Hi, I'd like you to design a small bipedal humanoid robot for us: two legs, two arms with hands, and a head with a camera. It'll walk inspection rounds in our pallet warehouses, look for crushed cartons and bad labels, and now and then take hold of something. Our own automation team will build about 50 a year for our sites. They'll repair it there too, so any single joint drive should come out with hand tools.

It has to stand under our lowest rack beams, so keep it below 1.45 m. Mass is 40 kg at most, because we pick it up with a hoist when it's switched off. It should walk at 0.8 m/s on level concrete, indoors and dry. The fingertips should reach at least 650 mm from the shoulder, and each hand should hold 0.5 kg with the arm straight out. I want it to look 100° to either side without moving its feet. The supply is 48 V. Plan on 200 W on a round and two hours on a charge, and we want to charge it without opening it up. The wrists should also take our small tools, which have the ISO 9409-1-31.5-4-M5 flange.

People will be working around it. They need to be able to stop it from the robot itself and by radio, with every drive dead within 2 s. It shouldn't crash down from full height when that happens.

---

**What 40 kg on two legs asks of the joints**

I size the legs for the full 40 kg, which is 392 N. Three cases matter.

- Standing on one leg: the hips are 240 mm apart, so the hip roll drive holds 392 × 0.12 = 47 N m. In a walk it does so half the time, which is 47/√2 = 33 N m rms.
- Crouching: with the shin leaning 50°, the knee stands 329 × sin 50° = 252 mm ahead of the ankle. Half the weight gives 49 N m a knee.
- Weight on the tip of one toe, 135 mm ahead of the ankle: 53 N m at the ankle.

In the arms, 0.5 kg in the palm, 625 mm from the shoulder, adds 3.1 N m. I estimate 12 N m for the arm itself, so a level arm needs about 15 N m.

At 0.8 m/s with 0.4 m steps, a step lasts 0.5 s. A knee that folds 60° and opens again in that time averages 240°/s.

**Twenty-nine drives from three sizes**

Each leg has six axes, each arm seven, the neck two and the waist one. One size everywhere would be simplest to stock. But the motor, gears and output bearing of a drive fit for the knee weigh 0.78 kg, and 29 of them make 22.6 kg before any housing. I use three sizes of 60, 96 and 116 mm diameter, with one layout: frameless motor, two planetary stages in one ring gear, and a crossed roller output bearing.

A strain-wave gear of 100:1 would slow the knee to 6 × 3,060/100 = 184°/s, which is too slow. The 36:1 planetary gives 510°/s and can be driven backwards when a foot lands.

| Joint | Needs, N m | Rated / peak, N m |
|---|---|---|
| Knee, large, 36:1 | 49 | 55.3 / 184 |
| Hip roll, medium, 36:1 | 33 rms, 47 | 33.1 / 79.5 |
| Shoulder roll, small, 82:1 | 15 | 17.0 / 27.2 |
| Shoulder pitch, medium, 20:1 | 15 | 18.4 / 73.6 |

The medium size's usual 20:1 would leave the hip roll 18.4 N m rated, and the small size's 40:1 would leave the shoulder roll 8.3. Both are too little, so these two joints get their own gear sets.

**Limbs held on one side or two**

Hip roll, knee and the cross-axis arm joints sit in forks: the module drives one plate, and an idler bearing carries the other. Waist yaw, hip yaw and shoulder pitch modules are held by their backs, and the limb hangs on the output bearing alone. Hip pitch and roll at their peaks tilt it with √(184² + 79.5²) = 200 N m. A 60 × 76 × 8 mm crossed roller bearing stands 290.

Dowels take torque across the butt joints. At the knee lugs they stand 44 mm apart. If one side carried the whole peak, each would take 184/0.044 = 4.2 kN, or 87 MPa on 8 mm of 7075.

**Ankle drives in the calf**

A small module directly on the ankle's pitch axis would peak at 24.8 N m against the 53 needed, and it would load the foot with its mass. I put two small modules in the calf instead, with 48 mm cranks and rods to ball joints behind the ankle. Moving together they pitch the foot, and opposed they roll it. With the foot square to the shin, the rods' levers are 61 and 63 mm at the ankle and 44 and 43 mm at the cranks. The pair therefore gives 24.8 × (1.38 + 1.46) = 70 N m.

The foot hangs on a cross with 8 mm pins in plain bushes. The foot is 251 × 94 mm with a rubber sole.

**Frame, skin and the processes for 50 a year**

Printed shells could carry the trunk, but nylon is some forty times less stiff than aluminium. Two 8 mm plates of 6061 carry shoulders, battery and neck. The shells cover them, and hold no more than the two fans.

Fifty robots don't repay casting or moulding tools. Leg brackets are milled from 7075, and arm and neck brackets from 6061, so they are laid out as plates and angles that a cutter reaches from a few sides. The 1,450 modules a year have turned housings, with stator and bearing seats cut in one chucking. Shells are nylon powder prints, mostly with 2 mm walls. The visor is clear resin, polished and tinted.

For the hoist, a milled 7075 loop stands on the back. With 196 N on each leg, square to it, the 14 mm root sees 196 × 144/269 = 105 MPa.

**Hands that hold without current**

Each hand has six worm gear motors: one for each finger and two for the thumb. A link curls each fingertip with its knuckle. At 0.9 N m the very tip presses with 0.9/(0.040 + 1.73 × 0.046) = 7.5 N. Pinching 0.5 kg at a friction of 0.4 needs 6.1 N, and the worm then holds it. The hand bolts to the ISO flange, so it comes off for your tools.

**One lead down each limb**

Separate leads would put five cables across each hip. I chain one four-core lead, 48 V and CAN, from module to module. It hangs in loops where joints turn. The plugs are moulded on, so guides and windows are open or wide enough to lay the lead in with its plugs, all but the upper arm's duct. Its closed 9 × 6.5 mm channel can't pass a plug, so one flank must be opened.

The battery holds 48 V × 9 Ah = 432 Wh. A power board fuses six branches, and a resistor takes braking energy that the battery can't.

**Stopping a robot that has no brakes**

Cutting power at once would drop it from full height. Brakes in 29 joints would add mass and length to each. Instead, the stop button opens two latches, and so will the radio stop, whose receiver isn't in the model yet. The robot has 1.2 s to crouch, and then two switches in series cut all drives. The computer runs on.

**Building and reaching things again**

Modules are built and calibrated on the bench. The pelvis comes first, then legs, torso frame, electronics, neck and head, shells, and the arms from the shoulder outward. The back shell is the battery's door: four screws, then four more for the pack. Holes in the sole reach the screws that free the foot from the ankle, once its two rods are off.

**Check against the brief**

- Height: met, 1,300 mm against 1,450.
- Mass: not shown yet. I specify 34.3 kg. My tally by limb is nearer 36.6 kg, too near the 40 for an estimate, so the parts must be added up from the model and the first one must be weighed.
- Reach: met, 215 + 126 + 45 + 80 + 273 = 739 mm from the shoulder roll axis, against 650.
- Hoist: at 40 kg the loop sees 105 MPa, well under 7075's yield of about 500. It stands behind the robot's middle, so how the robot hangs from it is to be tested.
- View: met, 60° at the neck and 60° at the waist make 120° each way, against 100°.
- Cartons and labels: not shown. Whether the depth camera resolves a label through the tinted visor must be worked out and tested.
- Payload: the shoulder holds it by the estimate above. The elbow needs about 7 of its 8.3 N m. Grip on cardboard is to be tested, since the fingertips are bare nylon. They need rubber pads, as 7.5 N is too little over the 6.1 N to trust with a load.
- Walking at 0.8 m/s: to be tested. At a full 40 kg the hip roll's rms load equals its rating, so its heating must be worked out before release, and a stronger motor fitted if it runs too hot.
- Two hours: 432/200 = 2.2 h, to be tested, with little left for an ageing pack. One that has lost 8% misses the two hours, so a larger pack, or when to change it, must be agreed with you.
- 48 V, charging in place through a window in the back, and the tool flange's hole pattern: met. The flange's pilot and dowel hole still need the standard's H7 on the drawing.
- Stop: 1.2 s by design, to be tested. It has no safety approval. The radio stop is missed so far, as its receiver isn't among the parts. A receiver with two safety contacts, which open at most 2 − 1.2 = 0.8 s after the sender's button is pressed, must go into the torso, where its place is still to be found, and the whole stop circuit must be assessed to ISO 13849-1.
- Drives out with hand tools: missed at the elbow, whose shells are bonded on, and at the thumb, whose motor is bonded in its sleeve. Fork joints also need a puller for the idler bearing. The elbow shells must be screwed on instead, and the thumb's motor clamped in its sleeve by a screw.

Other weak spots:

- Without power the robot sags. If the 48 V fails while it stands, it falls from full height, so each leg driver must short its motor's windings when the supply goes, to slow the fall, with its own transistors and a charge stored on its board. How long that charge lasts, how fast the robot then sinks, and whether it tips, is to be worked out and tested.
- At a finger's peak, the link's pin presses the edge of its nylon lug close to what PA12 bears. That pressure is to be worked out and tested, and the lug sleeved in metal if it is too high.
- The ankle's pitch and roll ranges hold one at a time. With toes fully up or down, no roll is left. The 50° crouch ends there, so its sideways balance must be worked out.
- With toes fully up and both ankle drives at peak, the M4 screws under an ankle seat see about 6.6 kN each, so they must be class 12.9.
- The large module's M5 output screws engage 6.8 mm, a little under the 1.5 diameters I like in aluminium, so their strip load is still to be worked out.

The model that follows doesn't have these changes yet. No robot should go to your sites before they are all made, elbow and thumb included, the stop circuit is assessed, and the stop, the hoist and a loss of power are tested.

design.py (build123d, millimetres) builds the pieces and their assembly, and ends with product, the parts list, where each made piece names the folder of its shop programs. Its other words: bodies: what moves as one, the first standing still; joins: how the copies of a body hold; joints: a tree, each at 0 in the pose drawn; loops: pins that close a linkage; couples: gears, screws, belts and cables; cables: drawn only; order: each copy with the way it comes from, and how far; show: about six seconds of the product at work; yearly: how many are made in a year; spec: the ratings, loads, sizes and flows of such a product; drives: what moves each axis; tools: tool points with their payload; balances: it walks, flies, swims or balances; tolerances: datums, sizes and fits that matter, by piece. Part 1 of 5:

FILE: design.py
"""Warehouse inspection humanoid: 29 rotary modules in three sizes, joined by milled brackets, and two six-drive hands.

x is forward, y to the robot's left. Limbs are drawn as left limbs, with +y outboard; the right ones are their mirror images."""

import math
from bisect import bisect
from collections import defaultdict, namedtuple
from contextlib import contextmanager
from dataclasses import dataclass, field, replace
from functools import cache
from itertools import accumulate

from build123d import *


# ---------------------------------------------------------------- fasteners, fits and bearings
Thread = namedtuple("Thread", "pitch clearance head key counterbore")
THREAD = {2: Thread(0.4, 2.4, 3.8, 1.5, 4.5), 3: Thread(0.5, 3.4, 5.5, 2.5, 6), 4: Thread(0.7, 4.5, 7, 3, 7.5),
          5: Thread(0.8, 5.5, 8.5, 4, 9), 6: Thread(1, 6.6, 10, 5, 11), 10: Thread(1.5, 11, 16, 8, 18)}  # ISO 262, ISO 273 medium, ISO 4762
BEARING = {"686": (6, 13, 5), "6801": (12, 21, 5), "6802": (15, 24, 5), "6902": (15, 28, 7)}  # ISO 15: bore, outside, width
PLAY = 0.04  # comes off every pilot
GRIP, BOND, SLIP = 0.02, 0.05, 0.03  # interference of a press fit, play of a bonded pin, play of a bonded bearing ring or of a pair of dowels
PRINT_PLAY = 0.2  # round what lies in a printed pocket
LEAD = 0.4  # lead-in chamfer
GAP = 1  # between plates that turn on each other
WALL, SEAM = 2, 0.5  # printed shells
LINE_WIDTH, LINE_DEPTH = 1, 0.6  # their panel lines


# ---------------------------------------------------------------- rotary modules
Gears = namedtuple("Gears", "module ring first_sun second_sun planets")  # teeth of two stages in one ring; planets of the second stage, the first has three
EFFICIENCY = 0.92  # of the two stages together


@dataclass(frozen=True)
class Size:
    """A module turns about z. Its output face is z = 0, its body lies below, and its socket looks along +x."""
    name: str
    dia: float
    nose_dia: float  # pilot in front of the mounting shoulder
    nose: float  # output face to shoulder
    lip: float  # in front of the output bearing
    roller: tuple  # crossed roller bearing: bore, outside, width
    bore: float  # seat of ring gear and stator
    room: float  # inside the rear cover
    screw: int
    circle: float  # of the mounting and tie screws
    land: float  # of a bracket under a screw's head
    out_screw: int
    out_circle: float
    out_angles: tuple
    pilot: float
    dowel: float
    rotor: float
    bearing: str
    stub: float  # idler journal and rear pilot; 0 for none
    gears: Gears
    motor: tuple  # rated and peak torque in N m, and revolutions a minute
    grams: tuple  # stator, rotor, ring gear, carrier, first stage, sun, inner and outer ring of the output bearing
    out_length: int = 16  # of the output screws, which pass bracket and flange into the carrier
    idler: str = "6802"
    floor: float = 1.5  # of the rear cover
    in_line: bool = False  # held by its rear cover, with the limb on its output bearing alone; it has no mounting threads in front
    front_lock: bool = False  # its output bearing is wider than the ring gear, and goes in from the front
    names: dict = field(default_factory=dict)  # of the pieces that it doesn't share with its size

    def piece(self, part):
        return f"{self.names.get(part, self.name)} {part}"

    small = property(lambda self: self.name == "Small")
    ratio = property(lambda self: round((1 + self.gears.ring / self.gears.first_sun) * (1 + self.gears.ring / self.gears.second_sun)))
    rated = property(lambda self: round(self.motor[0] * self.ratio * EFFICIENCY, 1))
    peak = property(lambda self: round(self.motor[1] * self.ratio * EFFICIENCY, 1))
    speed = property(lambda self: round(6 * self.motor[2] / self.ratio))
    dowel_angles = property(lambda self: (0,) if self.small else (60, 180, 300))
    dowel_height = property(lambda self: self.plate - 1.5)
    stub_length = property(lambda self: BEARING[self.idler][2] + 0.5)
    back = property(lambda self: -GAP - self.lip - self.roller[2])  # rear face of the output bearing: the stack is measured from here
    length = property(lambda self: COVER_END - self.back)
    flange = property(lambda self: GAP + self.lip + FLANGE_SPIGOT)
    plate = property(lambda self: self.nose - GAP)  # thickness of a bracket on the shoulder
    rim = property(lambda self: self.circle / 2 + THREAD[self.screw].counterbore / 2 + 1.5)  # and its outer radius
    shaft = property(lambda self: BEARING[self.bearing][0])
    board = property(lambda self: self.room - 2)


SIX, FOUR = (30, 90, 150, 210, 270, 330), (45, 135, 225, 315)
SMALL = Size("Small", 60, 45, 7, 1, (30, 41, 5), 48, 45, 3, 54, 3, 3, 22, FOUR, 12, 4, 32, "686", 15, Gears(0.5, 84, 12, 21, 3), (0.225, 0.675, 5200), (75, 28, 34, 36, 21, 1.3, 6, 13), out_length=12)
MEDIUM = Size("Medium", 96, 72, 9, 2, (50, 66, 8), 82, 78, 4, 89, 4, 4, 38, SIX, 24, 5, 60, "6801", 15, Gears(0.8, 96, 24, 32, 4), (1, 4, 5200), (170, 60, 52, 130, 55, 9, 24, 56))
LARGE = Size("Large", 116, 84, 9, 2, (60, 76, 8), 102, 98, 4, 109, 4, 5, 48, SIX, 36, 6, 76, "6801", 0, Gears(1, 96, 12, 32, 4), (1.67, 5.55, 3060), (230, 81, 74, 193, 107, 5, 28, 62))
REDUCER, OUTPUT, ROLLER = ("ring gear", "planet carrier", "first stage", "sun gear"), ("gear housing", "output flange"), ("output bearing inner", "output bearing outer", "lock ring")
# The hip roll module carries the robot on one leg: the medium motor of 1 N m, geared 36:1; its driver keeps the peak to what the gears bear. The leg hangs on its rear cover too
HIP_ROLL = replace(MEDIUM, gears=MEDIUM.gears._replace(first_sun=12), motor=(1, 2.4, 5200), grams=(170, 60, 52, 130, 68, 4.5, 24, 56), idler="6902", floor=4,
                   names=dict.fromkeys((*REDUCER, "rear cover"), "Hip roll"))
# Waist yaw, hip yaw and shoulder pitch have the large output bearing: it stands 290 N m of tilt, and hip pitch and roll at their peaks give 200
IN_LINE = replace(MEDIUM, nose_dia=81, roller=LARGE.roller, grams=(170, 60, 52, 152, 55, 9, *LARGE.grams[-2:]), in_line=True,
                  names=dict.fromkeys(OUTPUT, "Inline") | dict.fromkeys(ROLLER, "Large"))
# The shoulder roll module holds the laden arm level, which takes about 15 N m: the small motor of 0.225 N m, geared 82:1 with shifted teeth. Its driver keeps the peak to what the fork is made for
SHOULDER_ROLL = replace(SMALL, gears=Gears(0.4, 108, 12, 15, 3), motor=(0.225, 0.36, 5200), grams=(75, 28, 27, 43, 22, 1.1, 6, 13), names=dict.fromkeys(REDUCER, "Shoulder roll"))
# The arm hangs on the twist module's bearing: it stands 170 N m of tilt, and the shoulder pitch at its peak gives 67
ARM_TWIST = replace(SMALL, lip=3.5, roller=(30, 55, 10), out_length=16, grams=(75, 28, 34, 44, 21, 1.3, 40, 80), in_line=True, front_lock=True, names=dict.fromkeys((*REDUCER, *OUTPUT, *ROLLER), "Arm twist"))
SIZES, MODULES = {size.name: size for size in (SMALL, MEDIUM, LARGE)}, (SMALL, SHOULDER_ROLL, ARM_TWIST, IN_LINE, HIP_ROLL, LARGE)
TIE_ANGLES, REAR_ANGLES = (60, 120, 240, 300), (30, 150, 210, 330)
FLANGE_SPIGOT, PILOT_HEIGHT, WEB = 2, 2.5, 1.5
CLAMP_GAP = 0.2  # between flange and carrier, so that the output screws clamp the bearing's inner ring
LOCK_PITCH, LOCK_WALL, LOCK_NOTCH = 1, 3, (4, 2)  # the threaded ring that clamps its outer ring
# Stations behind the output bearing, the same in all sizes
LOCK_END, RING_END, SPIGOT_START, GEAR_HOUSING_END = 3.2, 13.2, 17, 19
SECOND_PLANETS, SPIDER, FIRST_PLANETS = (3.5, 8.5), (8.8, 10.3), (10.5, 13)
HUB_START, MOTOR_WALL_END = 13.4, 20
SUN_RELIEF = 0.2  # in the motor housing's hub, where a sun is wider than its bore: the teeth end 0.6 from it
WAVE_ROOM, WAVE_HEIGHT, WAVE_PRESS = 0.6, 1.1, 0.2  # the wave washer behind the rotor's floating bearing: fitted, free, and how far it is drawn into the bearing
STATOR_START, STATOR_END, WINDING, ROTOR_RIM = 22, 34, 1.5, 3
SHIELD_HUB, SHIELD_START, MOTOR_HOUSING_END, SHIELD_FLOOR, SHIELD_END = 33.5, 36.5, 38, 39.5, 40.5
SHAFT_END, SHANK_END, DOG_WIDTH, DOG_DEPTH = 40, 21, 2.5, 1.5  # the sun's shank stands in the shaft, its two dogs in a slot across the shaft's end
ENCODER_PIN, OUTPUT_MAGNET = 2, (4, 2)
BOARD_BOSS, BOSS_DIA, PAD_THICK, BOARD_THICK, BOARD_SCREW = 1, 5, 1.2, 1.2, 2  # the board seats on two bosses, and squeezes its thermal pad by a sixth
COVER_END = 50
KEY_DIA = 5  # the ring gear's two keys
BUS_VOLTS = 48
SOCKET_LENGTH, SOCKET_WIDTH, SOCKET_HEIGHT, SOCKET_DEPTH, LAMP_DIA = 13, 13.6, 5.6, 6, 4  # XT30 (2+2) angled socket: 48 V and CAN
SOCKET_TAILS, TAIL_ROOM = (4, 17), 1.5  # its pins and anchors stand under the board, that far inside the module's rim
PLUG_HEIGHT, PLUG_THICK, PLUG_EXIT = 8.5, 6.5, 5.5  # a T-plug: the chain comes in at one end and goes on at the other
PLUG_EAR, PLUG_SCREW = (6, 1.5), 35.5  # a screw at this station locks the plug's ear to the motor housing, and takes the leads' pull
# The motor's leads run straight from the winding to their holes in the board: inset from its rim, slot, diameter, places of phases and thermistor
Leads = namedtuple("Leads", "inset slot dia phases thermistor")
LIGHT_LEADS, HEAVY_LEADS = Leads(3.5, (3.5, 14), 1.4, (4.8, 1.6, -1.6), (-3.8, -5.4)), Leads(5, (5, 24), 3, (8.5, 3, -2.5), (-7, -9))
IDLER = SMALL.idler
IDLER_SEAT, HIP_IDLER_SEAT = BEARING[IDLER][1] + SLIP, BEARING[HIP_ROLL.idler][1] + SLIP

# ---------------------------------------------------------------- pelvis and legs
HIP_FACE = 62  # output face of a hip pitch module, from the middle
HIP_FOOT = 9
ROLL_AT = (-4, HIP_FACE + HIP_FOOT + GAP + MEDIUM.dia / 2, -21)  # the thigh's middle on the roll axis, from the hip
PELVIS_RADIUS, PELVIS_TOP, PELVIS_CORNER, PELVIS_WINDOW = 69, 84, 30, 58
LEAD_NOTCH = ((40, 35), (66, 56))  # behind and over the hip, where a leg's lead leaves the cover
DECK_BOTTOM, DECK_TOP, DECK_HALF, DECK_SCREWS = 61, 73, 48, (-20, 0, 20)
DOWEL, DOWEL_LENGTH, DOWEL_DEPTH = 6, 16, 8  # pairs of them carry the drives' torque through the butt joints of pelvis, yoke and thigh
DECK_DOWELS, DECK_RIM, YOKE_DOWELS, LUG_DOWELS = (-34, 34), 15, (-10, 10), (-22, 22)
TIE_RADIUS, TIE_DIA, TIE_SPREAD = 62.5, 8, 125  # spacers between the pelvis plates, from the top
CRADLE_TOP, CRADLE_BAR, CRADLE_BOTTOM = 34, 4.5, -38
YOKE_HALF = (MEDIUM.length + GAP) / 2
YOKE_PLATE, YOKE_TOP, YOKE_LEDGE, YOKE_BOTTOM, YOKE_SCREWS = 9, 55, 69, 77, (-20, 0, 20)  # below the roll axis
YAW_FACE = YOKE_BOTTOM + MEDIUM.length
KNEE_AT = (-11, 0, -232)  # from the roll axis
BAND_END, BAND_BORE, LUG_END, LUG_IN, LUG_OUT, LUG_SCREW = 158, 49, 172, 16, 40, (32.5, 165)
KNEE_LIP = 2  # centres the knee back on the module
KNEE_HOLLOW = (14, 129)  # radius and bearing of the hollow that the calf folds into
KNEE_HALF = (LARGE.length - LARGE.nose) / 2  # the knee module's body lies on the thigh's middle
KNEE_FACE = KNEE_HALF + LARGE.nose
KNEE_PLATE, KNEE_HUB, KNEE_EDGES, KNEE_SCREWS = 8, 33, (-25, 42), (-9, 11.5, 32)
KNEE_DOWEL, KNEE_DOWEL_LENGTH, KNEE_DOWEL_DEPTH = 5, 12, 7  # two between the screws carry the knee's torque into the shin
SHIN_TOP, SHIN_BLOCK, SHIN_BACK, SHIN_LENGTH = 60.5, 72, -14.5, 329
UPPER_AT, LOWER_AT = (-14, -107), (-19, -171)  # the ankle modules, from the knee
CALF_HALF = (SMALL.length - SMALL.nose) / 2 + SMALL.plate
CALF_RADIUS, CALF_COVER, STRUT_HALF, TONGUE_HALF = 33, 2, 6, 10
SHIN_RIBS, SHIN_RIB = (28, 42), (3.5, 2)  # across its foot, over the ankle: width, height
CALF_SCREWS = ((-43, -136), (9, -142))  # of the calf covers
ANKLE_CRANK, ROD_PLANE, ROD_WIDTH, ROD_ROUND = 48, 41, 12, 2
RACE_GRIP, RACE_SHOULDER, WASHER_THICK = 0.04, 1, 1.2  # a ball joint's race is pressed against a shoulder, and is 0.018 tight at the least
ANKLE_RODS = {"Long": (198, 23), "Short": (134, 10)}  # between centres, bow
Ball = namedtuple("Ball", "name bore dia width race race_width boss spacer washer eye")
ANKLE_JOINT = Ball("Joint", 6, 13, 9, 16, 5, 8.8, 5, 18, 11)  # ISO 12240-1 series G: GE6 FW
HEEL_BALL = (-48, 41)  # from the ankle
POST_THICK, POST_BOSS, POST_BASE, POST_SCREWS = 8, 3, 13, (-8, 8)
CROSS_HALF, CROSS_WIDE, CROSS_HIGH, CROSS_WINDOW, CROSS_PIN, CROSS_FLOAT = 45, 17, 8, 35, 8, 0.1  # the shin leans into its window
BUSH_DIA, BUSH_LENGTH, BUSH_FLANGE, BUSH_RIM = 10, 7.5, 15, 1  # ISO 3547 flanged bush for a pin of 8 m6: its bore is sized last, to 8 E9, by a mandrel after pressing in
SEAT_THICK, SEAT_RADIUS, SEAT_SCREWS = 8, 11.5, 6.5
ANKLE_HEIGHT, SOLE, FOOT_PLATE = 46, 4, 8
HEEL, TOE, FOOT_HALF, HEEL_RADIUS, TOE_RADIUS, FOOT_SEAM = -116, 135, 47, 42, 30, -13
FOOT_SCREWS, FOOT_SHELL_SCREWS = (-70, -45, -16, 44, 100), (-86, 92)
SPAR = 4  # half the rib along the foot plate's middle
FOOT_POCKETS = (((-110, SPAR), (-58, SPAR), (-64, 40), (-78, 40), (-80, 27), (-100, 25)), ((-32, SPAR), (42, SPAR), (42, 41), (-32, 41)),
                ((57, SPAR), (86, SPAR), (86, 41), (45.5, 41), (45.5, 16), (57, 16)), ((89, SPAR), (129, SPAR), (129, 22), (114, 39), (99, 41), (99, 26), (89, 26)))  # in one half
TREAD_PITCH, TREAD_WIDTH, TREAD_DEPTH = 14, 4, 6
FOOT_LINES = (-91, -50, 35, 67)  # upright panel lines in the rim; the second runs on over the cover
BARE_HEEL = -33  # the left foot's cover ends here, and a flat deck closes its heel
FOOT_BLEND = 4  # between the cover's crown and its wall
FOOT_CROWN = ((-130, 6), (-100, 15), (-60, 22), (-10, 26), (20, 19), (45, 10), (80, 4), (115, 2), (150, 0))  # x, height over the ankle

# ---------------------------------------------------------------- waist and torso
WAIST_FACE = DECK_TOP + MEDIUM.length
TORSO_OVER, WAIST_PLATE, WAIST_HALF = 30, 12, 44  # the torso's origin over the waist flange, and the plate on that flange
GUIDE_AT, GUIDE_SLOT, GUIDE_FLARE, GUIDE_EAR, GUIDE_SCREW = -52.4, (7, 26), (1, 4), 3, (-40, 28.5)  # the eye that takes three leads past the waist base, and a plug beside two
BELLY = ((-71, 78, -78, 68), (-66, 86, -86, 75), (-60, 89, -89, 78), (-52, 90, -91, 79))  # the dark pan under the hem: height, half width, back, front
BELLY_TAB, BELLY_SCREW, BELLY_SLOT = (20, -6), (12, -11), (60, 125, 235, 30)  # the leads swing in the slot as the waist turns
FRAME_IN, FRAME_OUT, FRAME_FRONT, FRAME_BACK, FRAME_TOP = HIP_FACE - LARGE.nose, HIP_FACE - GAP, 60, -64, 254
SPINE, SHOULDER_HEIGHT = -9, 211  # shoulders and neck stand a little behind the waist
TOP_SCREWS = (-8, 8)
FRAME_WINDOWS = (((2, 182), (43, 170), (43, 218), (24, 238), (2, 238)), ((-20, 182), (-20, 238), (-48, 236), (-81, 217), (-81, 198), (-58, 182)),
                 ((-48, 84), (46, 84), (46, 116), (22, 120), (22, 156), (-44, 156)), ((-33, -3), (33, -3), (42, 36), (42, 72), (-50, 72), (-50, 56)))
BATTERY, BATTERY_BOTTOM, BATTERY_SCREWS = (42, 152, 186), -7, (84, 171)  # 26 cells 21700, in pairs end to end and two staggered layers
CHARGE_SOCKET, GAUGE_WINDOW = (16, 8), (-50, -10, 132, 146)  # the socket lies between the lower screws
TRAY_THICK, TRAY_BOTTOM, TRAY_TOP, TRAY_SCREWS = 3, 18, 226, (66, 196)
COMPUTER, COMPUTER_HEIGHT, COMPUTER_HOLES = (26, 100, 104), 131, (44, 46)
POWER_BOARD, POWER_HEIGHT, GATEWAY_BOARD, GATEWAY_AT, STANDOFF, BOARD_INSET = (92, 92), 177, (50, 36), (27, 42), 5, 4
POWER_PLUGS = {"left leg": (-27.5, -11), "left arm": (-16.5, -11), "waist": (-5.5, -11), "neck": (5.5, -11), "right arm": (16.5, -11), "right leg": (27.5, -11),
               "left gateway": (-39, -3), "right gateway": (39, -3), "battery": (-38, 25), "left fan": (-16, 41), "on": (-7, 41), "stop": (4.5, 41), "right fan": (16, 41),
               "computer": (29, 40)}
RESISTOR, RESISTOR_HEIGHT, RESISTOR_EAR, RESISTOR_HOLES = (8, 100, 36), 38, (10, 2), 45  # the brake resistor, low on the back of the tray, which cools it
RESISTOR_WIRES, RESISTOR_PADS = ((-6, 1.6), (-2, 1.6), (2, 1), (5, 1)), -42  # its own two wires and its thermostat's are soldered into the power board from behind: place along y, diameter
GATEWAY_PLUGS = {"EtherCAT": (-9, 13), "CAN": (8, 13)}
IMU, IMU_HEIGHT, FAN = (10, 24, 22), 205, (50, 10, 40)
FAN_HEIGHT, BLOWER = 135, 50
HANDLE_AT, HANDLE_RISE, HANDLE_SPIGOT = (-105, 208), 31, 14
HANDLE_LEG = ((23.6, 18), (39, 14), (60, 16), (92, 21))  # from the mount's middle, diameter; the bow starts at the last
MOUNT_DIA, MOUNT_THICK, MOUNT_CIRCLE, MOUNT_SOCKET, MOUNT_PIN = 40, 22, 28, -4, 8
LUG_RADIUS, LUG_PLAY = 17.8, 0.4  # the torso plate's lug behind a mount lies in a hood of the back shell
MOUNT_DOWEL, MOUNT_DOWEL_LENGTH, MOUNT_DOWEL_DEPTH = 4, 14, 6  # two in each mount take the moment of the lifted robot
TORSO = ((-62, 93, -93, 82), (-35, 96, -103, 87), (25, 102, -104, 95), (100, 110, -104, 101), (165, 116, -104, 103), (203, 116, -102, 94),
         (233, 112, -90, 75), (253, 101, -72, 55), (264, 76, -57, 40), (269, 42, -48, 30))  # height, half width, back, front
TORSO_WIDEST, TORSO_FULL = -12, (3.2, 7)
SHOULDER_TRIM = (34, 116)  # blunts the edge over a shoulder's opening: radius, and from the middle
CHEST_SEAM, BACK_SEAM, CHEST_RISE = 38, -85, 9
LID_FACE, LID_BEVEL, LID = -109, 15, ((77, 183), (77, -30), (58, -46))  # the back shell's faceted lid: half its face
HEM_NOTCH = (44, 6)  # keeps the back shell's hem off the legs' leads
LID_PANEL, PANEL_DEPTH = ((62, 62), (62, -26), (48, -38)), 0.8
SIDE_PANEL, SIDE_PANEL_TOP = ((24, 130), (24, -45, 8), (-52, -42, 10), (-67, -28, 10), (-67, 130)), 110
SIDE_SCREWS, CHEST_SCREWS, BACK_SCREWS = ((31, 161), (31, 128), (-52, 160)), ((50, 199), (50, 48)), ((87, 10), (93, 150))
VENTS, VENT_ENDS, VENT_RADIUS, VENT_WIDTH, VENT_WEB, VENT_ARC = (-12.5, 8.5), (121.5, 151.5), 4.5, 3, 2, (20, 160)  # two ovals of six slots each
SWITCH_AT, SWITCH_DIA, SWITCH_LENGTH, SWITCH_PANEL, SWITCH_NUT = (-99, 33, 212), 16, 28, 6, (20, 3)  # power on the left, stop on the right
MUSHROOM = (29, 17)
SWITCH_CUP, BRIDGE_BEAM, BRIDGE_ARM, BRIDGE_INSERTS = 30, (-90, -84, 200, 220), 7, ((-79, 227), (-64, 235))  # the bridge that carries both switches

# ---------------------------------------------------------------- arms, hands and head
FORK_HALF, FORK_PLATE, REBATE = (SMALL.length + GAP) / 2, 6, 1
BRIDGE_START, BRIDGE_END, BRIDGE_HALF, BRIDGE_SCREWS = 42, 49, 29, (-20, 20)
PLATE_HOLE, PLATE_HOLE_AT, BRIDGE_HOLES, BRIDGE_HOLE = 3, (28, -4), (-18, 18), (3, 4)  # through the shoulder's drive plate, and in the flanks of its bridge
FORK_RADIUS, FORK_END, TAPER_END, TAPER_SCREWS = 27, 25, 19, (-13, 13)  # the plates of elbow and hand taper
YAW_HUB, YAW_FORK_END, YAW_SCREWS, YAW_BELLY = 17, 18, (-12, 12), (22, 23)  # the wrist's short bracket: where it is widest, and half that width
YAW_RIBS, YAW_RIB = ((-13, 15, 33), (0, 17, 39), (13, 15, 33)), (6, 4)  # across, from, to; width, height
CHEEK_RADIUS, CHEEK_CORNER, CHEEK_SCREW, CHEEK_PLAY = 29.5, 38, 28, 0.3  # the plain covers on those plates
FOOT_START = SMALL.dia / 2 + GAP  # a cradle's foot, from the axis of the module that it holds
SHOULDER_FACE = FRAME_OUT + MEDIUM.length
UPPER_ARM, ARM_DIA, ARM_WALL = 215, 68, 2.6
TWIST_FACE = 56  # the twist module stands on the shoulder bridge by its flange, and its body turns with the tube
TUBE_END, PLUG_START, PLUG_END, PLUG_ANGLES = 33, 41, 53, (74, 106, 254, 286)  # from the elbow
BEVEL, BEVEL_NOTCH = ((-4, TUBE_END), (16, 44.5), (34, 84)), (34, 64)  # forward, from the elbow; a notch blunts its top: width, from the elbow
SADDLE_HALF, SADDLE_END, SADDLE_LOW, SADDLE_PLAY = 15, -24, 8, 0.4  # the elbow cradle's neck spreads round its module, under the ring
SLOT_ANGLES, SLOT_WIDTH, SLOT_DEPTH, SLOT_ENDS = (0, 45, 135, 225, 270, 315), 12, 4, (16, 66)  # from the front, and from the twist flange
PLUG_WINDOW, LEAD_HOLE = (22, 42, 64), (45, 8, 70, 88)  # on the tube's inner side: width, from, to, and the hole's angle first
LEAD_GATE = (7, 14, 45)  # opens that hole into the bevel, so that the elbow's lead is laid in with its plugs on: width, length, slant
TUBE_SEAM = (1.2, 0.4)
DUCT, DUCT_WIDTH = ((10, 9), (48, 8), (88, 2.5)), 12  # the lead's duct on the tube's back: from the twist flange, height
ELBOW_RADIUS, ELBOW_BLEND, ELBOW_LINES, ELBOW_ARC = 34.5, 1.5, (7, 14, 21), (-10, 70)  # the elbow's shell, and the fine grooves round its point
FOREARM_NECK, NECK_SECTION = 20, (27.5, 18)  # between the elbow's bridge and the forearm's twist module: half its height and width
FOREARM_FOOT, FOREARM_HALF, FOREARM_LUG, FOREARM_SADDLE = 14, 24, -26, -22  # the bracket on that module's flange
BOX_ENDS, BOX_SECTION = (-57, -28), (11, 13)  # the cable box on it: from its flange; height, half width
BOX_SLIT = 4.5  # along its strap, so that the box goes over the lead
WRIST = BRIDGE_END + FOOT_START
TOOL_CIRCLE, TOOL_PILOT, TOOL_SCREW = 31.5, 20, 5  # ISO 9409-1-31.5-4-M5
CUFF_DIA, CUFF_BORE, CUFF_FLOOR, CUFF_LENGTH, CUFF_SCREWS = 48, 42, 5, 24, (18, (0, 120, 240))
PALM = ((24.5, 24, -24, 24, 2), (44, 36, -18, 23, 2.8), (66, 40, -14, 22, 4), (100, 40, -13, 19, 4.5), (128, 40, -10, 14, 4.5))  # from the flange: half width, palm, back, fullness
PALM_SPLIT, PALM_FLOOR, PALM_LINE, PALM_SCREWS = 9, -8, 68, ((-28, 78), (27, 78), (17, 65))
COWL = ((2, -29, 20, 26), (18, -32, 42, 27), (31, -36, 55, 27), (45, -39, 56, 27), (58, -41, 50, 26), (69, -41, 43, 23.5))  # from the flange: its two edges, back
COWL_BAY, COWL_ROOF = ((-18, 0), (-12, -16, 20), (6, -31, 25), (70, -31), (70, 0)), 22  # its sweep round the cuff, and the roof over the wires
KNUCKLE, FINGER_PLANE, FINGERS = 138, 3, {"index": 28.5, "middle": 9.5, "ring": -9.5, "little": -28.5}
PHALANX, FINGERTIP, FINGER_LINK, LINK_LEAN = 40, 46, 5.5, 35
BONE = (9, 13.5, 4)  # where a phalanx's cheek joins its tongue, and half its depth
FINGER_MIDDLE = -2.2  # beside its motor's middle, so that the link lies inside it
FINGER_SHELL = ((8.8, 6.2, -9.1, 6.8), (15, 6.6, -9.1, 5.4), (23, 6.6, -9.1, 4.6), (33.3, 6, -8.6, 4))  # from the knuckle: half depth, its two flanks
TIP_ROWS = ((6, -6, 6, 6.2, 3), (18, -5, 7.3, 6.3, 2.6), (32, -1.5, 9.5, 5.8, 2.4), (41, 2, 11, 4.9, 2.2), (44.5, 4.5, 10.8, 3.2, 2), (FINGERTIP, 7, 9, 1, 2))  # back, pad, half width, fullness
GEAR_HEAD, MOTOR_HALF, MOTOR_WIDE, MOTOR_LENGTH, MOTOR_SHAFT, SHAFT_FLATS = 8, 6, 5, 48, 4, 3  # micro worm gear motor, with two flats on its shaft
FLAT_PLAY = 0.14
MOTOR_HOLES, MOTOR_THREAD = ((-7.5, -6), (-7.5, 6)), 4  # the gear head's M2 mounting holes, beside its worm
CHEEK, ANCHOR_THICK, LINK_THICK, LINK_WIDTH, LINK_WAIST, LINK_PIN = (5.4, 8.4), 1.5, 1, 4.5, 2.8, 2
ANCHOR_PIN, ANCHOR_HOLE, PIN_LENGTHS = LINK_PIN + 0.03, 2.2, (4, 2.7)  # the pins in the fingertip and in the anchor
THUMB_AT, THUMB_ARM, THUMB_SPLAY = (31, -5, -43), 25, 17
HUB_DIA, HUB_FROM, SWING_SHAFT, HUB_TO = 8, 5.4, 11, 16  # the thumb's hub, along the swing motor's shaft
THUMB_BUSH, THUMB_BUSH_FROM = (6, 8, 10), 20  # ISO 3547 bush in the palm, for the hub's spindle: the thumb is borne on both sides of its carrier
THUMB_BUSH_TO, CAP_PLAY = THUMB_BUSH_FROM + THUMB_BUSH[2], 0.6  # round the hand back's cap, in the bush's bed
MOTOR_PAD, MOTOR_PAD_AT, MOTOR_PAD_RECESS = (66, 16, 1.5), -110, 1  # foam over the finger motors, squeezed by a third
HAND_BOARD, HAND_BOARD_AT = (36, 10, 20), (-6, 0, -62.5)
NECK_FACE = FRAME_TOP + SMALL.nose
NECK_RADIUS, NECK_TOP, NECK_EDGES, NECK_SCREWS = 27, 72, (-21, 5), (-15, -1)
HEAD = ((32, 30, -22, 66), (54, 46, -50, 78), (80, 57, -63, 76), (115, 65, -73, 74), (145, 66, -75, 72), (172, 58, -63, 65), (194, 42, -42, 49),
        (206, 23, -20, 28), (211, 6, -2, 10))  # height over the neck axis, half width, back, front
CROWN = 8  # thickness of the helmet at its top
JAW = ((-90, 67), (-3, 67), (58, 35), (90, 35))
VISOR = ((30, 157), (30, 119), (64, 82), (95, 82), (95, 172), (56, 172))
VISOR_RIM, HELMET_PANEL = 0.8, ((-95, 170), (-55, 173, 8), (-41, 181, 24), (-5, 179, 30), (19, 118, 60), (45, 89, 20), (52, 20), (-95, 20))
EAR, EAR_RING, HELMET_PEG, EAR_LAMP, EAR_LAMP_AT = (-24, 113), (62, 56), (-46, 88), (12, 3), (-8, 120)
EAR_WINDOWS = (5, 125, 245)  # the lamp shines through three quarter circles under the ring
PEG = (5, 5)  # keeps a helmet half from turning on the screw in its ear
CAMERA, CAMERA_AT, CAMERA_HOLES, BRACKET_HALF, SPEAKER = (25, 90, 25), (26, 136), 22.5, 6, (28, 6)

HIPS_AT, LEAN = -7, 4
LEG_POSE = {"right": (-0.4, 5.7), "left": (-2, 8)}  # hip forward, knee bent
ARM_POSE = {"right": (-34, 16, 0, 94, 6, 7, -3), "left": (-29, 20, 0, 97, -12, 17, 10)}  # shoulder forward, out, twist in, elbow, twist, wrist yaw, wrist pitch
FINGER_POSE, THUMB_POSE, THUMB_SWING = 12, 21, 41
# Their ranges: forward, outward, toes up and head down count as positive
RANGES = {"waist yaw": (-60, 60), "hip pitch": (-118, 118), "hip roll": (-21, 88), "hip yaw": (-58, 58), "knee": (0, 135), "ankle pitch": (-20, 50), "ankle roll": (-20, 20),
          "shoulder pitch": (-70, 190), "shoulder roll": (0, 180), "arm twist": (-128, 128), "elbow": (0, 120), "forearm twist": (-128, 128), "wrist": (-75, 75),
          "neck yaw": (-60, 60), "neck pitch": (-20, 47)}


# ================================================================ sketches and features
def frame(origin=(0, 0, 0), z=(0, 0, 1), x=(1, 0, 0)):
    return Plane(origin, x, z).location


def polar(radius, angle, about=(0, 0)):
    return about[0] + radius * math.cos(math.radians(angle)), about[1] + radius * math.sin(math.radians(angle))


DOWN = Rot(180, 0, 0)
SIDE = Plane((0, 0, 0), x_dir=(1, 0, 0), z_dir=(0, -1, 0))  # sketches in x and z
FRONT = Plane((0, 0, 0), x_dir=(0, 1, 0), z_dir=(1, 0, 0))  # sketches in y and z


def around(radius, angles, z=0, turn=Pos()):
    return [Pos(*polar(radius, a), z) * turn for a in angles]


def facing(axis, *points):
    """Places that look along "+x", "-y" and so on."""
    way = [(1 if axis[0] == "+" else -1) * (axis[1] == k) for k in "xyz"]
    return [frame(p, way, (0, 0, 1) if axis[1] == "x" else (1, 0, 0)) for p in points]


def radial(radius, angles, z):
    return [frame((*polar(radius, a), z), (*polar(1, a), 0), (0, 0, 1)) for a in angles]


def belt(*wheels):
    """The outline of a belt laid anticlockwise round wheels (x, y, radius). A negative radius is a hollow, 0 a corner."""
    runs = []
    for (x0, y0, r0), (x1, y1, r1) in zip(wheels, wheels[1:] + wheels[:1]):
        out = math.degrees(math.atan2(y1 - y0, x1 - x0) - math.acos((r0 - r1) / math.hypot(x1 - x0, y1 - y0)))
        runs.append((polar(r0, out, (x0, y0)), polar(r1, out, (x1, y1)), out))
    edges = []
    for (x, y, r), (_, arrive, a), (leave, end, b) in zip(wheels, runs[-1:] + runs, runs):
        if math.dist(arrive, leave) > 1e-6:
            half = (b - a) % 360 / 2 if r > 0 else -((a - b) % 360) / 2
            edges.append(Edge.make_three_point_arc(arrive, polar(r, a + half, (x, y)), leave))
        edges.append(Edge.make_line(leave, end))
    return Face(Wire(edges))


def outline(*corners):
    """A polygon through (x, y), or (x, y, radius) where the corner is round."""
    if sum(a[0] * b[1] - a[1] * b[0] for a, b in zip(corners, corners[1:] + corners[:1])) < 0:
        corners = corners[::-1]
    points, wheels = [Vector(c[:2]) for c in corners], []
    for before, p, after, corner in zip(points[-1:] + points, points, points[1:] + points[:1], corners):
        u, v, r = (before - p).normalized(), (after - p).normalized(), corner[2] if len(corner) > 2 else 0
        centre = p + (u + v) * (r / u.cross(v).length) if r else p
        wheels.append((centre.X, centre.Y, math.copysign(r, v.cross(u).Z)))
    return belt(*wheels)


def oblong(x0, x1, y0, y1, radius=0):
    return outline((x0, y0, radius), (x1, y0, radius), (x1, y1, radius), (x0, y1, radius))


def disc(radius, x=0, y=0):
    return Face(Wire.make_circle(radius, Plane((x, y, 0))))


def slot(a, b, width):
    return belt((*a, width / 2), (*b, width / 2))


def bent_slot(radius, start, end, width):
    arc = Edge.make_three_point_arc(*(polar(radius, a) for a in (start, (start + end) / 2, end)))
    with BuildSketch(mode=Mode.PRIVATE) as shape:
        SlotArc(arc, width)
    return shape.face()


def pad(sketch, start, end, plane=Plane.XY, mode=Mode.ADD):
    """Extrudes a sketch from start to end: along z on Plane.XY, along y on SIDE, along x on FRONT."""
    way = Vector(0, 1, 0) if plane is SIDE else plane.z_dir
    extrude(Pos(way * start) * plane.location * sketch, end - start, dir=way, mode=mode)


def pocket(sketch, start, end, plane=Plane.XY):
    pad(sketch, start, end, plane, Mode.SUBTRACT)


def half_section(*corners):
    """The section of a round piece through (r, z), or (r, z, chamfer)."""
    points = []
    for before, corner, after in zip(corners[-1:] + corners, corners, corners[1:] + corners[:1]):
        p = Vector(corner[:2])
        points += [p + (Vector(q[:2]) - p).normalized() * corner[2] for q in (before, after)] if len(corner) > 2 else [p]
    return Face(Wire.make_polygon([(p.X, 0, p.Y) for p in points]))


def ring_section(bore, outside, z0, z1, chamfer=0.3):
    return half_section((bore / 2, z0, chamfer), (outside / 2, z0, chamfer), (outside / 2, z1, chamfer), (bore / 2, z1, chamfer))


def drill(places, diameter, depth, mode=Mode.SUBTRACT):
    """From each place down its z axis."""
    with Locations(*places):
        Cylinder(diameter / 2, depth, align=(Align.CENTER, Align.CENTER, Align.MAX), mode=mode)


def boss(places, diameter, length):
    drill(places, diameter, length, Mode.ADD)


def tap(places, size, depth):
    """A blind thread; the tap drill goes three pitches deeper."""
    core, floor = (size - THREAD[size].pitch) / 2, depth + 3 * THREAD[size].pitch
    tool = Solid.revolve(half_section((0, 0.5), (size / 2, 0.5), (size / 2, -depth), (core, -depth), (core, -floor), (0, -floor - 0.6 * core)), 360, Axis.Z)
    with Locations(*places):
        add(tool, mode=Mode.SUBTRACT)


def ream(places, diameter, depth):
    """A blind dowel hole; the drill goes a little deeper than the reamer."""
    drill(places, diameter, depth)
    drill(places, round(diameter - 0.2, 1), depth + 0.6)


def counterbore(seats, size, land, depth):
    """For screws whose heads bear at the seats."""
    drill(seats, THREAD[size].clearance, land)
    drill([seat * DOWN for seat in seats], THREAD[size].counterbore, depth)


def below(seats, depth):
    return [seat * Pos(0, 0, -depth) for seat in seats]


def moved(place, seats):
    return [place * seat for seat in seats]


def other_hand(part):
    with BuildPart() as mirrored:
        add(part)
        mirror(about=Plane.XZ, mode=Mode.REPLACE)
    return mirrored.part


def section(x, y0, y1, z0, z1, above, under, widest):
    """A closed curve across X; above and under say how full its halves are (2 is an ellipse)."""
    y, half, edges = (y0 + y1) / 2, (y1 - y0) / 2, []
    for high, power in ((z1 - widest, above), (z0 - widest, under)):
        turns = [k * math.pi / 400 for k in range(401)]
        rise = [abs(math.sin(t)) ** (2 / power) if 0 < k < 400 else 0 for k, t in enumerate(turns)]
        fine = [Vector(x, y + half * math.copysign(abs(math.cos(t)) ** (2 / power), math.cos(t)), widest + high * r) for t, r in zip(turns, rise)]
        run = [0, *accumulate((b - a).length for a, b in zip(fine, fine[1:]))]
        spots = [(bisect(run, s := run[-1] * k / 16) - 1, s) for k in range(1, 16)]
        points = [fine[0], *(fine[i] + (fine[i + 1] - fine[i]) * ((s - run[i]) / (run[i + 1] - run[i])) for i, s in spots), fine[-1]]
        ways = [Vector(0, 0, math.copysign(run[-1] / 16, way * high)) for way in (1, -1)]
        edges.append(Edge.make_spline(points, ways, parameters=list(range(17)), scale=False))
    return Wire(edges)


def even(rows):
    """Rows at even steps, on curves through the given ones that never overshoot them."""
    steps = [math.hypot(b[0] - a[0], max(abs(v - u) for u, v in zip(a[1:5], b[1:5]))) for a, b in zip(rows, rows[1:])]
    rates = [[(v - u) / h for u, v in zip(a, b)] for a, b, h in zip(rows, rows[1:], steps)]
    slopes = [rates[0], *([2 * p * q / (p + q) if p * q > 0 else 0 for p, q in zip(a, b)] for a, b in zip(rates, rates[1:])), rates[-1]]
    count = max(round(sum(steps) / 15), 14)
    for i in range(count):
        s, k = i * sum(steps) / (count - 1), 0
        while k < len(steps) - 1 and s > steps[k]:
            s, k = s - steps[k], k + 1
        t, h = s / steps[k], steps[k]
        yield [(1 + 2 * t) * (1 - t) ** 2 * a + t * (1 - t) ** 2 * h * p + t * t * (3 - 2 * t) * b + t * t * (t - 1) * h * q
               for a, b, p, q in zip(rows[k], rows[k + 1], slopes[k], slopes[k + 1])]


def skin(rows, plane, wall=0):
    """A smooth solid along the plane's x through rows of section sizes; with a wall, the room inside it."""
    rows = list(even(rows))
    if wall:
        inner = []
        for k, row in enumerate(rows):
            a, b = rows[max(k - 1, 0)], rows[min(k + 1, len(rows) - 1)]
            slopes = [(b[i] - a[i]) / (b[0] - a[0]) for i in range(5)]
            inner.append([row[0], *(row[i] + wall * math.hypot(1, slopes[i]) * (1 if i % 2 else -1) for i in range(1, 5)), *row[5:]])
        rows = [row for row in inner if row[1] + 8 < row[2] and row[3] + 4 < row[7] < row[4] - 4]
        rows[0][0] -= 0.5
    return Solid.make_loft([plane * section(*row) for row in rows])


UPRIGHT = Plane((0, 0, 0), x_dir=(0, 0, 1), z_dir=(1, 0, 0))  # rows rise along z; their third size is forward


# ================================================================ standard parts
def make_screw(kind, size, length):
    """The head bears on z = 0."""
    r = size / 2
    shank = ((0, -length), (r, -length, 0.12 * size), (r, 0))
    with BuildPart() as screw:
        if kind == "Cap":
            revolve(half_section(*shank, (THREAD[size].head / 2, 0), (THREAD[size].head / 2, size, 0.1 * size), (0, size)), Axis.Z)
            top, key = size, THREAD[size].key
        elif kind == "Button":
            top, key, head = 0.55 * size, {3: 2, 6: 4, 10: 6}[size], {3: 5.7, 6: 10.5, 10: 17.5}[size] / 2
            revolve(half_section(*shank, (head, 0), (head, 0.15 * top), (0.9 * head, 0.4 * top), (0.45 * head, top), (0, top)), Axis.Z)
        elif kind == "Countersunk":
            top, key = 0, THREAD[size].key * 0.8
            revolve(half_section(*shank[:2], (r, -0.62 * size), (1.12 * size, 0), (0, 0)), Axis.Z)
        elif kind == "Set":
            top, key = 0, 0.45 * size
            revolve(half_section(*shank, (0, 0)), Axis.Z)
        else:  # thread-forming pan head
            top, key = 0.83 * size, 0.6 * size
            revolve(half_section((0, -length), (0.2 * r, -length), (r, 0.8 * size - length), (r, 0), (0.95 * size, 0), (0.95 * size, top, 0.35 * size), (0, top)), Axis.Z)
        pocket(outline(*(polar(key / math.sqrt(3), a) for a in SIX)), top - 0.4 * size, top)
    return screw.part


def make_bearing_ring(sizes, outer):
    """The balls are a ridge in the outer ring, which runs in the inner ring's groove"""
    bore, outside, width = sizes
    seat, split = (outside if outer else bore) / 2, bore / 2 + 0.16 * (outside - bore) + 0.05 * outer
    with BuildPart() as ring:
        revolve(half_section((seat, 0, 0.3), (split, 0), (split - 0.5, width / 2), (split, width), (seat, width, 0.3)), Axis.Z)
    return ring.part


def make_pin(diameter, length):
    with BuildPart() as pin:
        revolve(half_section((0, 0), (diameter / 2, 0, 0.1 * diameter), (diameter / 2, length, 0.1 * diameter), (0, length)), Axis.Z)
    return pin.part


def make_bush():
    """Its flange lies on z = 0."""
    bore, r, end = (CROSS_PIN + PLAY) / 2, (BUSH_DIA + 2 * GRIP) / 2, BUSH_RIM - BUSH_LENGTH
    with BuildPart() as bush:
        revolve(half_section((bore, end), (r, end, 0.3), (r, 0), (BUSH_FLANGE / 2, 0), (BUSH_FLANGE / 2, BUSH_RIM), (bore, BUSH_RIM, 0.4)), Axis.Z)
    return bush.part


def make_insert():
    with BuildPart() as insert:
        pad(disc(2) - disc(1.5), -4, 0)
    return insert.part


def make_standoff():
    """Hexagon spacer, M3 stud below and M3 thread above."""
    with BuildPart() as standoff:
        pad(outline(*(polar(5.5 / math.sqrt(3), a) for a in SIX)), 0, STANDOFF)
        boss([Pos()], 3, TRAY_THICK)
        drill([Pos(0, 0, STANDOFF)], 3, STANDOFF - 0.5)
    return standoff.part


def make_ball(joint):
    with BuildPart() as ball:
        Sphere(joint.dia / 2)
        pad(disc(joint.dia) - disc(joint.bore / 2), -joint.width / 2, joint.width / 2, mode=Mode.INTERSECT)
    return ball.part


def make_ball_race(joint):
    with BuildPart() as race:
        revolve(ring_section(joint.bore, joint.race, -joint.race_width / 2, joint.race_width / 2), Axis.Z)
        Sphere(joint.dia / 2 + 0.04, mode=Mode.SUBTRACT)
    return race.part


# ================================================================ the rotary module
def mount_seats(size):
    return around(size.circle / 2, SIX, size.land - size.nose)


def output_seats(size):
    return around(size.out_circle / 2, size.out_angles, size.land)


def rear_seats(size):
    return around(size.circle / 2, REAR_ANGLES, -size.length - size.land, DOWN)


def tie_seats(size):
    return around(size.circle / 2, TIE_ANGLES, size.back - GEAR_HOUSING_END - tie_length(size) + 2 * size.screw, DOWN)


def tie_length(size):
    return 30 if size.small else 35


def board_seats(size):
    return around(size.board / 2 - 4, (90, 270), size.back - SHIELD_FLOOR - BOARD_BOSS - BOARD_THICK, DOWN)


def dowel_places(size, z=0, turn=Pos()):
    return around(size.out_circle / 2, size.dowel_angles, z, turn)


def motor_leads(size):
    return LIGHT_LEADS if size.small else HEAVY_LEADS


def lead_line(size):
    return motor_leads(size).inset - size.board / 2


def lead_slot(size, x, grow=0):
    wide, long = motor_leads(size).slot
    return slot((x, (wide - long) / 2), (x, (long - wide) / 2), wide + 2 * grow)


def tail_room(size):
    return oblong(size.dia / 2 - SOCKET_TAILS[1], size.dia / 2 - SOCKET_TAILS[0], -SOCKET_WIDTH / 2 - 0.5, SOCKET_WIDTH / 2 + 0.5, 2)


def flutes(size, spans, start, end):
    """Hollows a wall between its screws. A span is two angles, each with the width that stays solid there."""
    r, width = size.circle / 2, size.screw + 0.4
    for (a, solid_a), (b, solid_b) in spans:
        pocket(bent_slot(r, a + math.degrees((solid_a + width) / 2 / r), b - math.degrees((solid_b + width) / 2 / r), width), start, end)


def flute_depth(size):
    return 11 if size.small else 15


def fit_mount(size, place):
    """A bracket's seat for a module's nose."""
    drill([place * Pos(0, 0, -GAP)], size.nose_dia, size.plate)
    counterbore(moved(place, mount_seats(size)), size.screw, size.land, size.plate - size.land)


def fit_output(size, place, thick, pilot=PILOT_HEIGHT + 0.5, blind=False):
    """A bracket's seat on an output flange: pilot, dowels and screws."""
    drill([place * DOWN], size.pilot, pilot)
    if blind:
        ream(moved(place, dowel_places(size, 0, DOWN)), size.dowel, size.dowel_height + 0.5)
    else:
        drill(moved(place, dowel_places(size, 0, DOWN)), size.dowel, thick)
    counterbore(moved(place, output_seats(size)), size.out_screw, size.land, thick - size.land)


def fit_rear(size, place, thick):
    """A bracket's seat on a rear cover."""
    if size.stub:
        drill([place * Pos(0, 0, -size.length)], size.stub, thick)
    counterbore(moved(place, rear_seats(size)), size.screw, size.land, thick - size.land)


def fit_idler(place, thick=None, idler=IDLER):
    """A seat with a lip that touches the outer ring only; blind, unless the thickness is given."""
    _, outside, width = BEARING[idler]
    drill([place], outside + SLIP, width)
    drill([place], outside - 3, thick or width + 0.2)


def lock_thread(size):
    """Its crests are the bearing's seat."""
    return size.roller[1] + LOCK_PITCH


def lock_stations(size):
    """The thread in the gear housing runs from its mouth to a pitch past the bearing's face."""
    return (-GAP, -GAP - size.lip - LOCK_PITCH) if size.front_lock else (size.back - LOCK_END, size.back + LOCK_PITCH)

def make_gear_housing(size):
    z, r, nose, bore, roller, end = size.back, size.dia / 2, (size.nose_dia - PLAY) / 2, size.bore / 2, (size.roller[1] + SLIP) / 2, size.back - GEAR_HOUSING_END
    thread, (_, thread_end), span = lock_thread(size) / 2, lock_stations(size), 60 if size.in_line else 30
    if size.front_lock:
        front = ((bore - 1, z - LOCK_END), (bore - 1, z), (roller, z), (roller, thread_end), (thread, thread_end), (thread, -GAP), (r, -GAP, LEAD))
    else:
        front = ((thread, z - LOCK_END), (thread, thread_end), (roller, thread_end), (roller, -GAP - size.lip), (roller - 2, -GAP - size.lip), (roller - 2, -GAP),
                 (nose, -GAP, LEAD), (nose, -size.nose), (r, -size.nose, LEAD))
    with BuildPart() as housing:
        revolve(half_section(*front, (r, end, LEAD), (bore, end, LEAD), (bore, z - LOCK_END)), Axis.Z)
        for way in (1, -1):
            pocket(slot((way * bore, 0), (way * (bore - KEY_DIA), 0), KEY_DIA), end, z - LOCK_END)
        flutes(size, [((a, 2 * size.screw), (a + span, 2 * size.screw)) for a in range(0, 360, span)], end, end + flute_depth(size))
        if not size.in_line:
            tap(around(size.circle / 2, SIX, -size.nose), size.screw, 2 * size.screw + 1)
        tap(around(size.circle / 2, TIE_ANGLES, end, DOWN), size.screw, 2 * size.screw + 1.5)
    return housing.part


def make_lock_ring(size):
    """Drawn from the face of the output bearing that it bears on; a peg spanner turns it by its notches, and it goes in with thread lock."""
    r = lock_thread(size) / 2
    with BuildPart() as ring:
        revolve(half_section((r - LOCK_WALL, 0, 0.3), (r, 0, LEAD), (r, -LOCK_END), (r - LOCK_WALL, -LOCK_END)), Axis.Z)
        drill(around(r - LOCK_WALL - 0.5, (0, 90, 180, 270), -LOCK_END, DOWN), *LOCK_NOTCH)
    return ring.part


def rotor_seat(size):
    """Diameter and depth of a rotor bearing's seat."""
    _, outside, width = BEARING[size.bearing]
    return outside + SLIP, width


def plug_screw_seat(size, over=0):
    return radial(size.dia / 2 + over, (0,), size.back - PLUG_SCREW)[0]


def make_motor_housing(size):
    z, r, bore, (seat, width) = size.back, size.dia / 2, size.bore / 2, rotor_seat(size)
    lip, ledge = z - MOTOR_WALL_END + width + WAVE_ROOM, seat / 2 - (1 if size.small else 2)
    solid = [(a, THREAD[size.screw].clearance + 4) for a in (0, *TIE_ANGLES, 360)]
    face = z - HUB_START - SUN_RELIEF * (size.gears.module * (size.gears.first_sun + 2) / 2 > ledge)
    with BuildPart() as housing:
        revolve(half_section((ledge, face), (seat / 2 + 2.5, face, LEAD), (seat / 2 + 2.5, z - SPIGOT_START), (bore - PLAY / 2, z - SPIGOT_START, LEAD),
                             (bore - PLAY / 2, z - GEAR_HOUSING_END), (r, z - GEAR_HOUSING_END, LEAD), (r, z - MOTOR_HOUSING_END, LEAD), (bore, z - MOTOR_HOUSING_END, LEAD),
                             (bore, z - STATOR_START), (bore - 2.5, z - STATOR_START), (bore - 2.5, z - MOTOR_WALL_END), (seat / 2, z - MOTOR_WALL_END, LEAD),
                             (seat / 2, lip), (ledge, lip)), Axis.Z)
        pocket(disc(bore - 3.5) - disc(seat / 2 + 2.5), z - MOTOR_WALL_END, z - SPIGOT_START - WEB)
        flutes(size, zip(solid, solid[1:]), z - MOTOR_HOUSING_END, z - MOTOR_HOUSING_END + flute_depth(size))
        drill(around(size.circle / 2, TIE_ANGLES), THREAD[size.screw].clearance, size.length)
        drill([plug_screw_seat(size)], BOARD_SCREW, r - bore + 1)
    return housing.part


def make_wave_washer(size):
    """Drawn squeezed, and its waves are left out"""
    outside = BEARING[size.bearing][1]
    with BuildPart() as washer:
        pad(disc(outside / 2 - 0.2) - disc(0.4 * outside), 0, WAVE_ROOM + WAVE_PRESS)
    return washer.part


def make_end_shield(size):
    z, r, bore, (seat, width), room = size.back, size.dia / 2, (size.bore - PLAY) / 2, rotor_seat(size), size.room / 2 + 1
    with BuildPart() as shield:
        revolve(half_section((seat / 2, z - SHIELD_HUB, LEAD), (seat / 2 + 2.5, z - SHIELD_HUB, LEAD), (seat / 2 + 2.5, z - SHIELD_START), (bore, z - SHIELD_START, LEAD),
                             (bore, z - MOTOR_HOUSING_END), (r, z - MOTOR_HOUSING_END, LEAD), (r, z - SHIELD_END, LEAD), (room, z - SHIELD_END), (room, z - SHIELD_FLOOR),
                             (seat / 2 - 1, z - SHIELD_FLOOR), (seat / 2 - 1, z - SHIELD_HUB - width), (seat / 2, z - SHIELD_HUB - width)), Axis.Z)
        if not size.small:
            pocket(disc(size.board / 2 - 9) - disc(seat / 2 + 2.5), z - SHIELD_FLOOR + WEB, z - SHIELD_START)
        drill(around(size.circle / 2, TIE_ANGLES), THREAD[size.screw].clearance, size.length)
        boss(below(board_seats(size), BOARD_THICK), BOSS_DIA, BOARD_BOSS)
        drill(board_seats(size), BOARD_SCREW, SHIELD_FLOOR)
        pocket(lead_slot(size, lead_line(size)), z - SHIELD_END, z - SHIELD_START)
        pocket(tail_room(size), z - SHIELD_END, z - SHIELD_END + TAIL_ROOM)
    return shield.part


def make_rear_cover(size):
    z, r, room, stub, bolt = size.back, size.dia / 2, size.room / 2, size.stub / 2 - PLAY / 2, THREAD[size.screw]
    end, floor, window = z - COVER_END, z - COVER_END + size.floor, SOCKET_WIDTH / 2 + 0.2
    journal = ((stub, end), (stub, end - size.stub_length, LEAD), (0, end - size.stub_length)) if size.stub else ((0, end),)
    ties = [(a, bolt.counterbore + 3) for a in TIE_ANGLES]
    solid = sorted(ties + [(a, 2 * size.screw) for a in REAR_ANGLES])
    with BuildPart() as cover:
        revolve(half_section((0, floor), (room, floor), (room, z - SHIELD_FLOOR - 0.2), (room + 1 - PLAY / 2, z - SHIELD_FLOOR - 0.2, 0.2),
                             (room + 1 - PLAY / 2, z - SHIELD_END), (r, z - SHIELD_END, LEAD), (r, end, 0.8), *journal), Axis.Z)
        for angle, seat in zip(TIE_ANGLES, tie_seats(size)):
            pocket(slot(polar(size.circle / 2, angle), polar(r + 5, angle), bolt.counterbore + 0.5), end, seat.position.Z)
        flutes(size, (ties[:2], ties[2:]) if size.small else zip(solid, solid[1:]), end + WEB, z - SHIELD_END)
        drill(around(size.circle / 2, TIE_ANGLES), bolt.clearance, size.length)
        drill(around(size.circle / 2, REAR_ANGLES), size.screw, size.length)
        pocket(oblong(r - SOCKET_TAILS[1], r + 3, -window, window, 2), socket_height(size) - SOCKET_HEIGHT / 2 - 0.2, z - SHIELD_FLOOR)
        if size.small:
            drill([lamp_seat(size)], LAMP_DIA, r - room + 1)
    return cover.part


def socket_height(size):
    return size.back - SHIELD_FLOOR - BOARD_BOSS - BOARD_THICK - SOCKET_HEIGHT / 2


def lamp_seat(size):
    return radial(size.dia / 2, (180,), socket_height(size))[0]


def make_output_flange(size):
    r, pilot, spigot = (SMALL if size.front_lock else size).roller[1] / 2 - 2.5, (size.pilot - PLAY) / 2, (size.roller[0] - SLIP) / 2
    ring = size.roller[0] / 2 + 1.5
    with BuildPart() as flange:
        revolve(half_section((pilot - 3, PILOT_HEIGHT), (pilot, PILOT_HEIGHT, LEAD), (pilot, 0), (r, 0, 0.3), (r, 0.5 - GAP - size.lip), (ring, 0.5 - GAP - size.lip),
                             (ring, -GAP - size.lip), (spigot, -GAP - size.lip), (spigot, -size.flange, LEAD), (0, -size.flange), (0, 0), (pilot - 3, 0)), Axis.Z)
        drill(output_seats(size), THREAD[size.out_screw].clearance, size.land + size.flange)
        drill(dowel_places(size), size.dowel, size.flange)
    return flange.part


def shaft_bore(size):
    return 4.4 if size.small else 8


def make_rotor_shaft(size):
    """Drawn from the output bearing's rear face, so that the two larger modules share it. It is aluminium, and leaves the encoders' fields alone."""
    r, journal, bore = size.shaft / 2, (size.shaft - SLIP) / 2, shaft_bore(size) / 2
    with BuildPart() as shaft:
        revolve(half_section((bore, -HUB_START), (journal, -HUB_START, 0.3), (journal, -MOTOR_WALL_END), (r + 1, -MOTOR_WALL_END),
                             (r + 1, -MOTOR_WALL_END - 1), (r + 2, -MOTOR_WALL_END - 1), (r + 2, -STATOR_START - 1), (r + 1 - PLAY / 2, -STATOR_START - 1),
                             (r + 1 - PLAY / 2, -SHIELD_HUB, 0.2), (journal, -SHIELD_HUB), (journal, -SHAFT_END, 0.3), (bore, -SHAFT_END)), Axis.Z)
        pocket(oblong(-r - 1, r + 1, -DOG_WIDTH / 2, DOG_WIDTH / 2), -HUB_START - DOG_DEPTH, 0)
    return shaft.part


def make_stator(size):
    z, bore = size.back, size.rotor / 2 + 0.4
    with BuildPart() as stator:
        revolve(half_section((bore, z - STATOR_START), (bore + 1, z - STATOR_START), (bore + 1, z - STATOR_START + WINDING, 0.6), (size.bore / 2 - 3, z - STATOR_START + WINDING, 0.6),
                             (size.bore / 2 - 3, z - STATOR_START), (size.bore / 2 - PLAY / 2, z - STATOR_START, LEAD), (size.bore / 2 - PLAY / 2, z - STATOR_END),
                             (size.bore / 2 - 3, z - STATOR_END), (size.bore / 2 - 3, z - STATOR_END - WINDING, 0.6), (bore + 1, z - STATOR_END - WINDING, 0.6),
                             (bore + 1, z - STATOR_END), (bore, z - STATOR_END)), Axis.Z)
    return stator.part


def make_rotor(size):
    """A rim of magnets and back iron on an aluminium hub."""
    front, rear, hub, r = size.back - STATOR_START, size.back - STATOR_END, size.shaft / 2 + 1, size.rotor / 2
    rim = r - ROTOR_RIM
    with BuildPart() as rotor:
        revolve(half_section((hub, front - 1, 0.3), (hub + 2, front - 1), (hub + 2, front - 4), (rim, front - 4), (rim, front), (r, front), (r, rear), (rim, rear),
                             (rim, front - 4 - WEB), (hub + 2, front - 4 - WEB), (hub + 2, rear + 2), (hub, rear + 2)), Axis.Z)
    return rotor.part


def planets(size, sun, count, stations, root):
    """A stage's planets, a little under their pitch circles, on pins that stand on the station root."""
    m, ring, (start, end) = size.gears.module, size.gears.ring, stations
    centres = lambda station: around(m * (ring + sun) / 4, [k * 360 / count for k in range(count)], size.back - station)
    boss(centres(min(start, root)), size.dowel, max(end, root) - min(start, root))
    boss(centres(start), m * (ring - sun) / 2 - 0.2, end - start)


def make_ring_gear(size):
    """Both stages run in it. Gears are drawn without teeth"""
    z = size.back
    with BuildPart() as ring:
        revolve(ring_section(size.gears.module * size.gears.ring, size.bore - PLAY, z - RING_END, z - LOCK_END), Axis.Z)
        for way in (1, -1):
            pad(disc(KEY_DIA / 2 - PLAY, way * size.bore / 2) - disc(size.bore / 2 - 1), z - RING_END + LEAD, z - LOCK_END - LEAD)
    return ring.part


def carrier_threads(size):
    """Where they start, and their length."""
    return below(output_seats(size), size.land + size.flange + CLAMP_GAP), LOCK_END - size.back - size.flange - CLAMP_GAP


def make_planet_carrier(size):
    """The second stage: a body of 7075 with steel planets, and the steel dowels that drive flange and bracket."""
    z, face, hub, bore = size.back, -size.flange - CLAMP_GAP, (size.roller[0] - SLIP) / 2, (ENCODER_PIN + BOND) / 2
    plate, (seats, depth) = lock_thread(SMALL if size.front_lock else size) / 2 - LOCK_WALL - 0.4, carrier_threads(size)
    with BuildPart() as carrier:
        revolve(half_section((bore, face), (hub, face, LEAD), (hub, z), (hub + 1.5, z), (hub + 1.5, z - 0.5), (plate, z - 0.5), (plate, z - LOCK_END), (bore, z - LOCK_END)), Axis.Z)
        drill([Pos(0, 0, face)], size.out_circle - 2 * size.dowel, face - z)
        planets(size, size.gears.second_sun, size.gears.planets, SECOND_PLANETS, LOCK_END)
        boss(dowel_places(size, size.dowel_height), size.dowel - PLAY, size.dowel_height - face)
        drill(seats, size.out_screw, depth)
    return carrier.part


def make_first_stage(size):
    """A floating spider with three planets behind it, and the second stage's hollow sun in front."""
    z, (m, ring, first, second, _) = size.back, size.gears
    with BuildPart() as stage:
        pad(disc(m * second / 2), z - SPIDER[1], z - SECOND_PLANETS[0])
        for a in (0, 120, 240):
            pad(slot((0, 0), polar(m * (ring + first) / 4, a), 2 * size.dowel), z - SPIDER[1], z - SPIDER[0])
        drill([Pos(0, 0, z)], m * (second - 8), SPIDER[1])
        planets(size, first, 3, FIRST_PLANETS, SPIDER[1])
    return stage.part
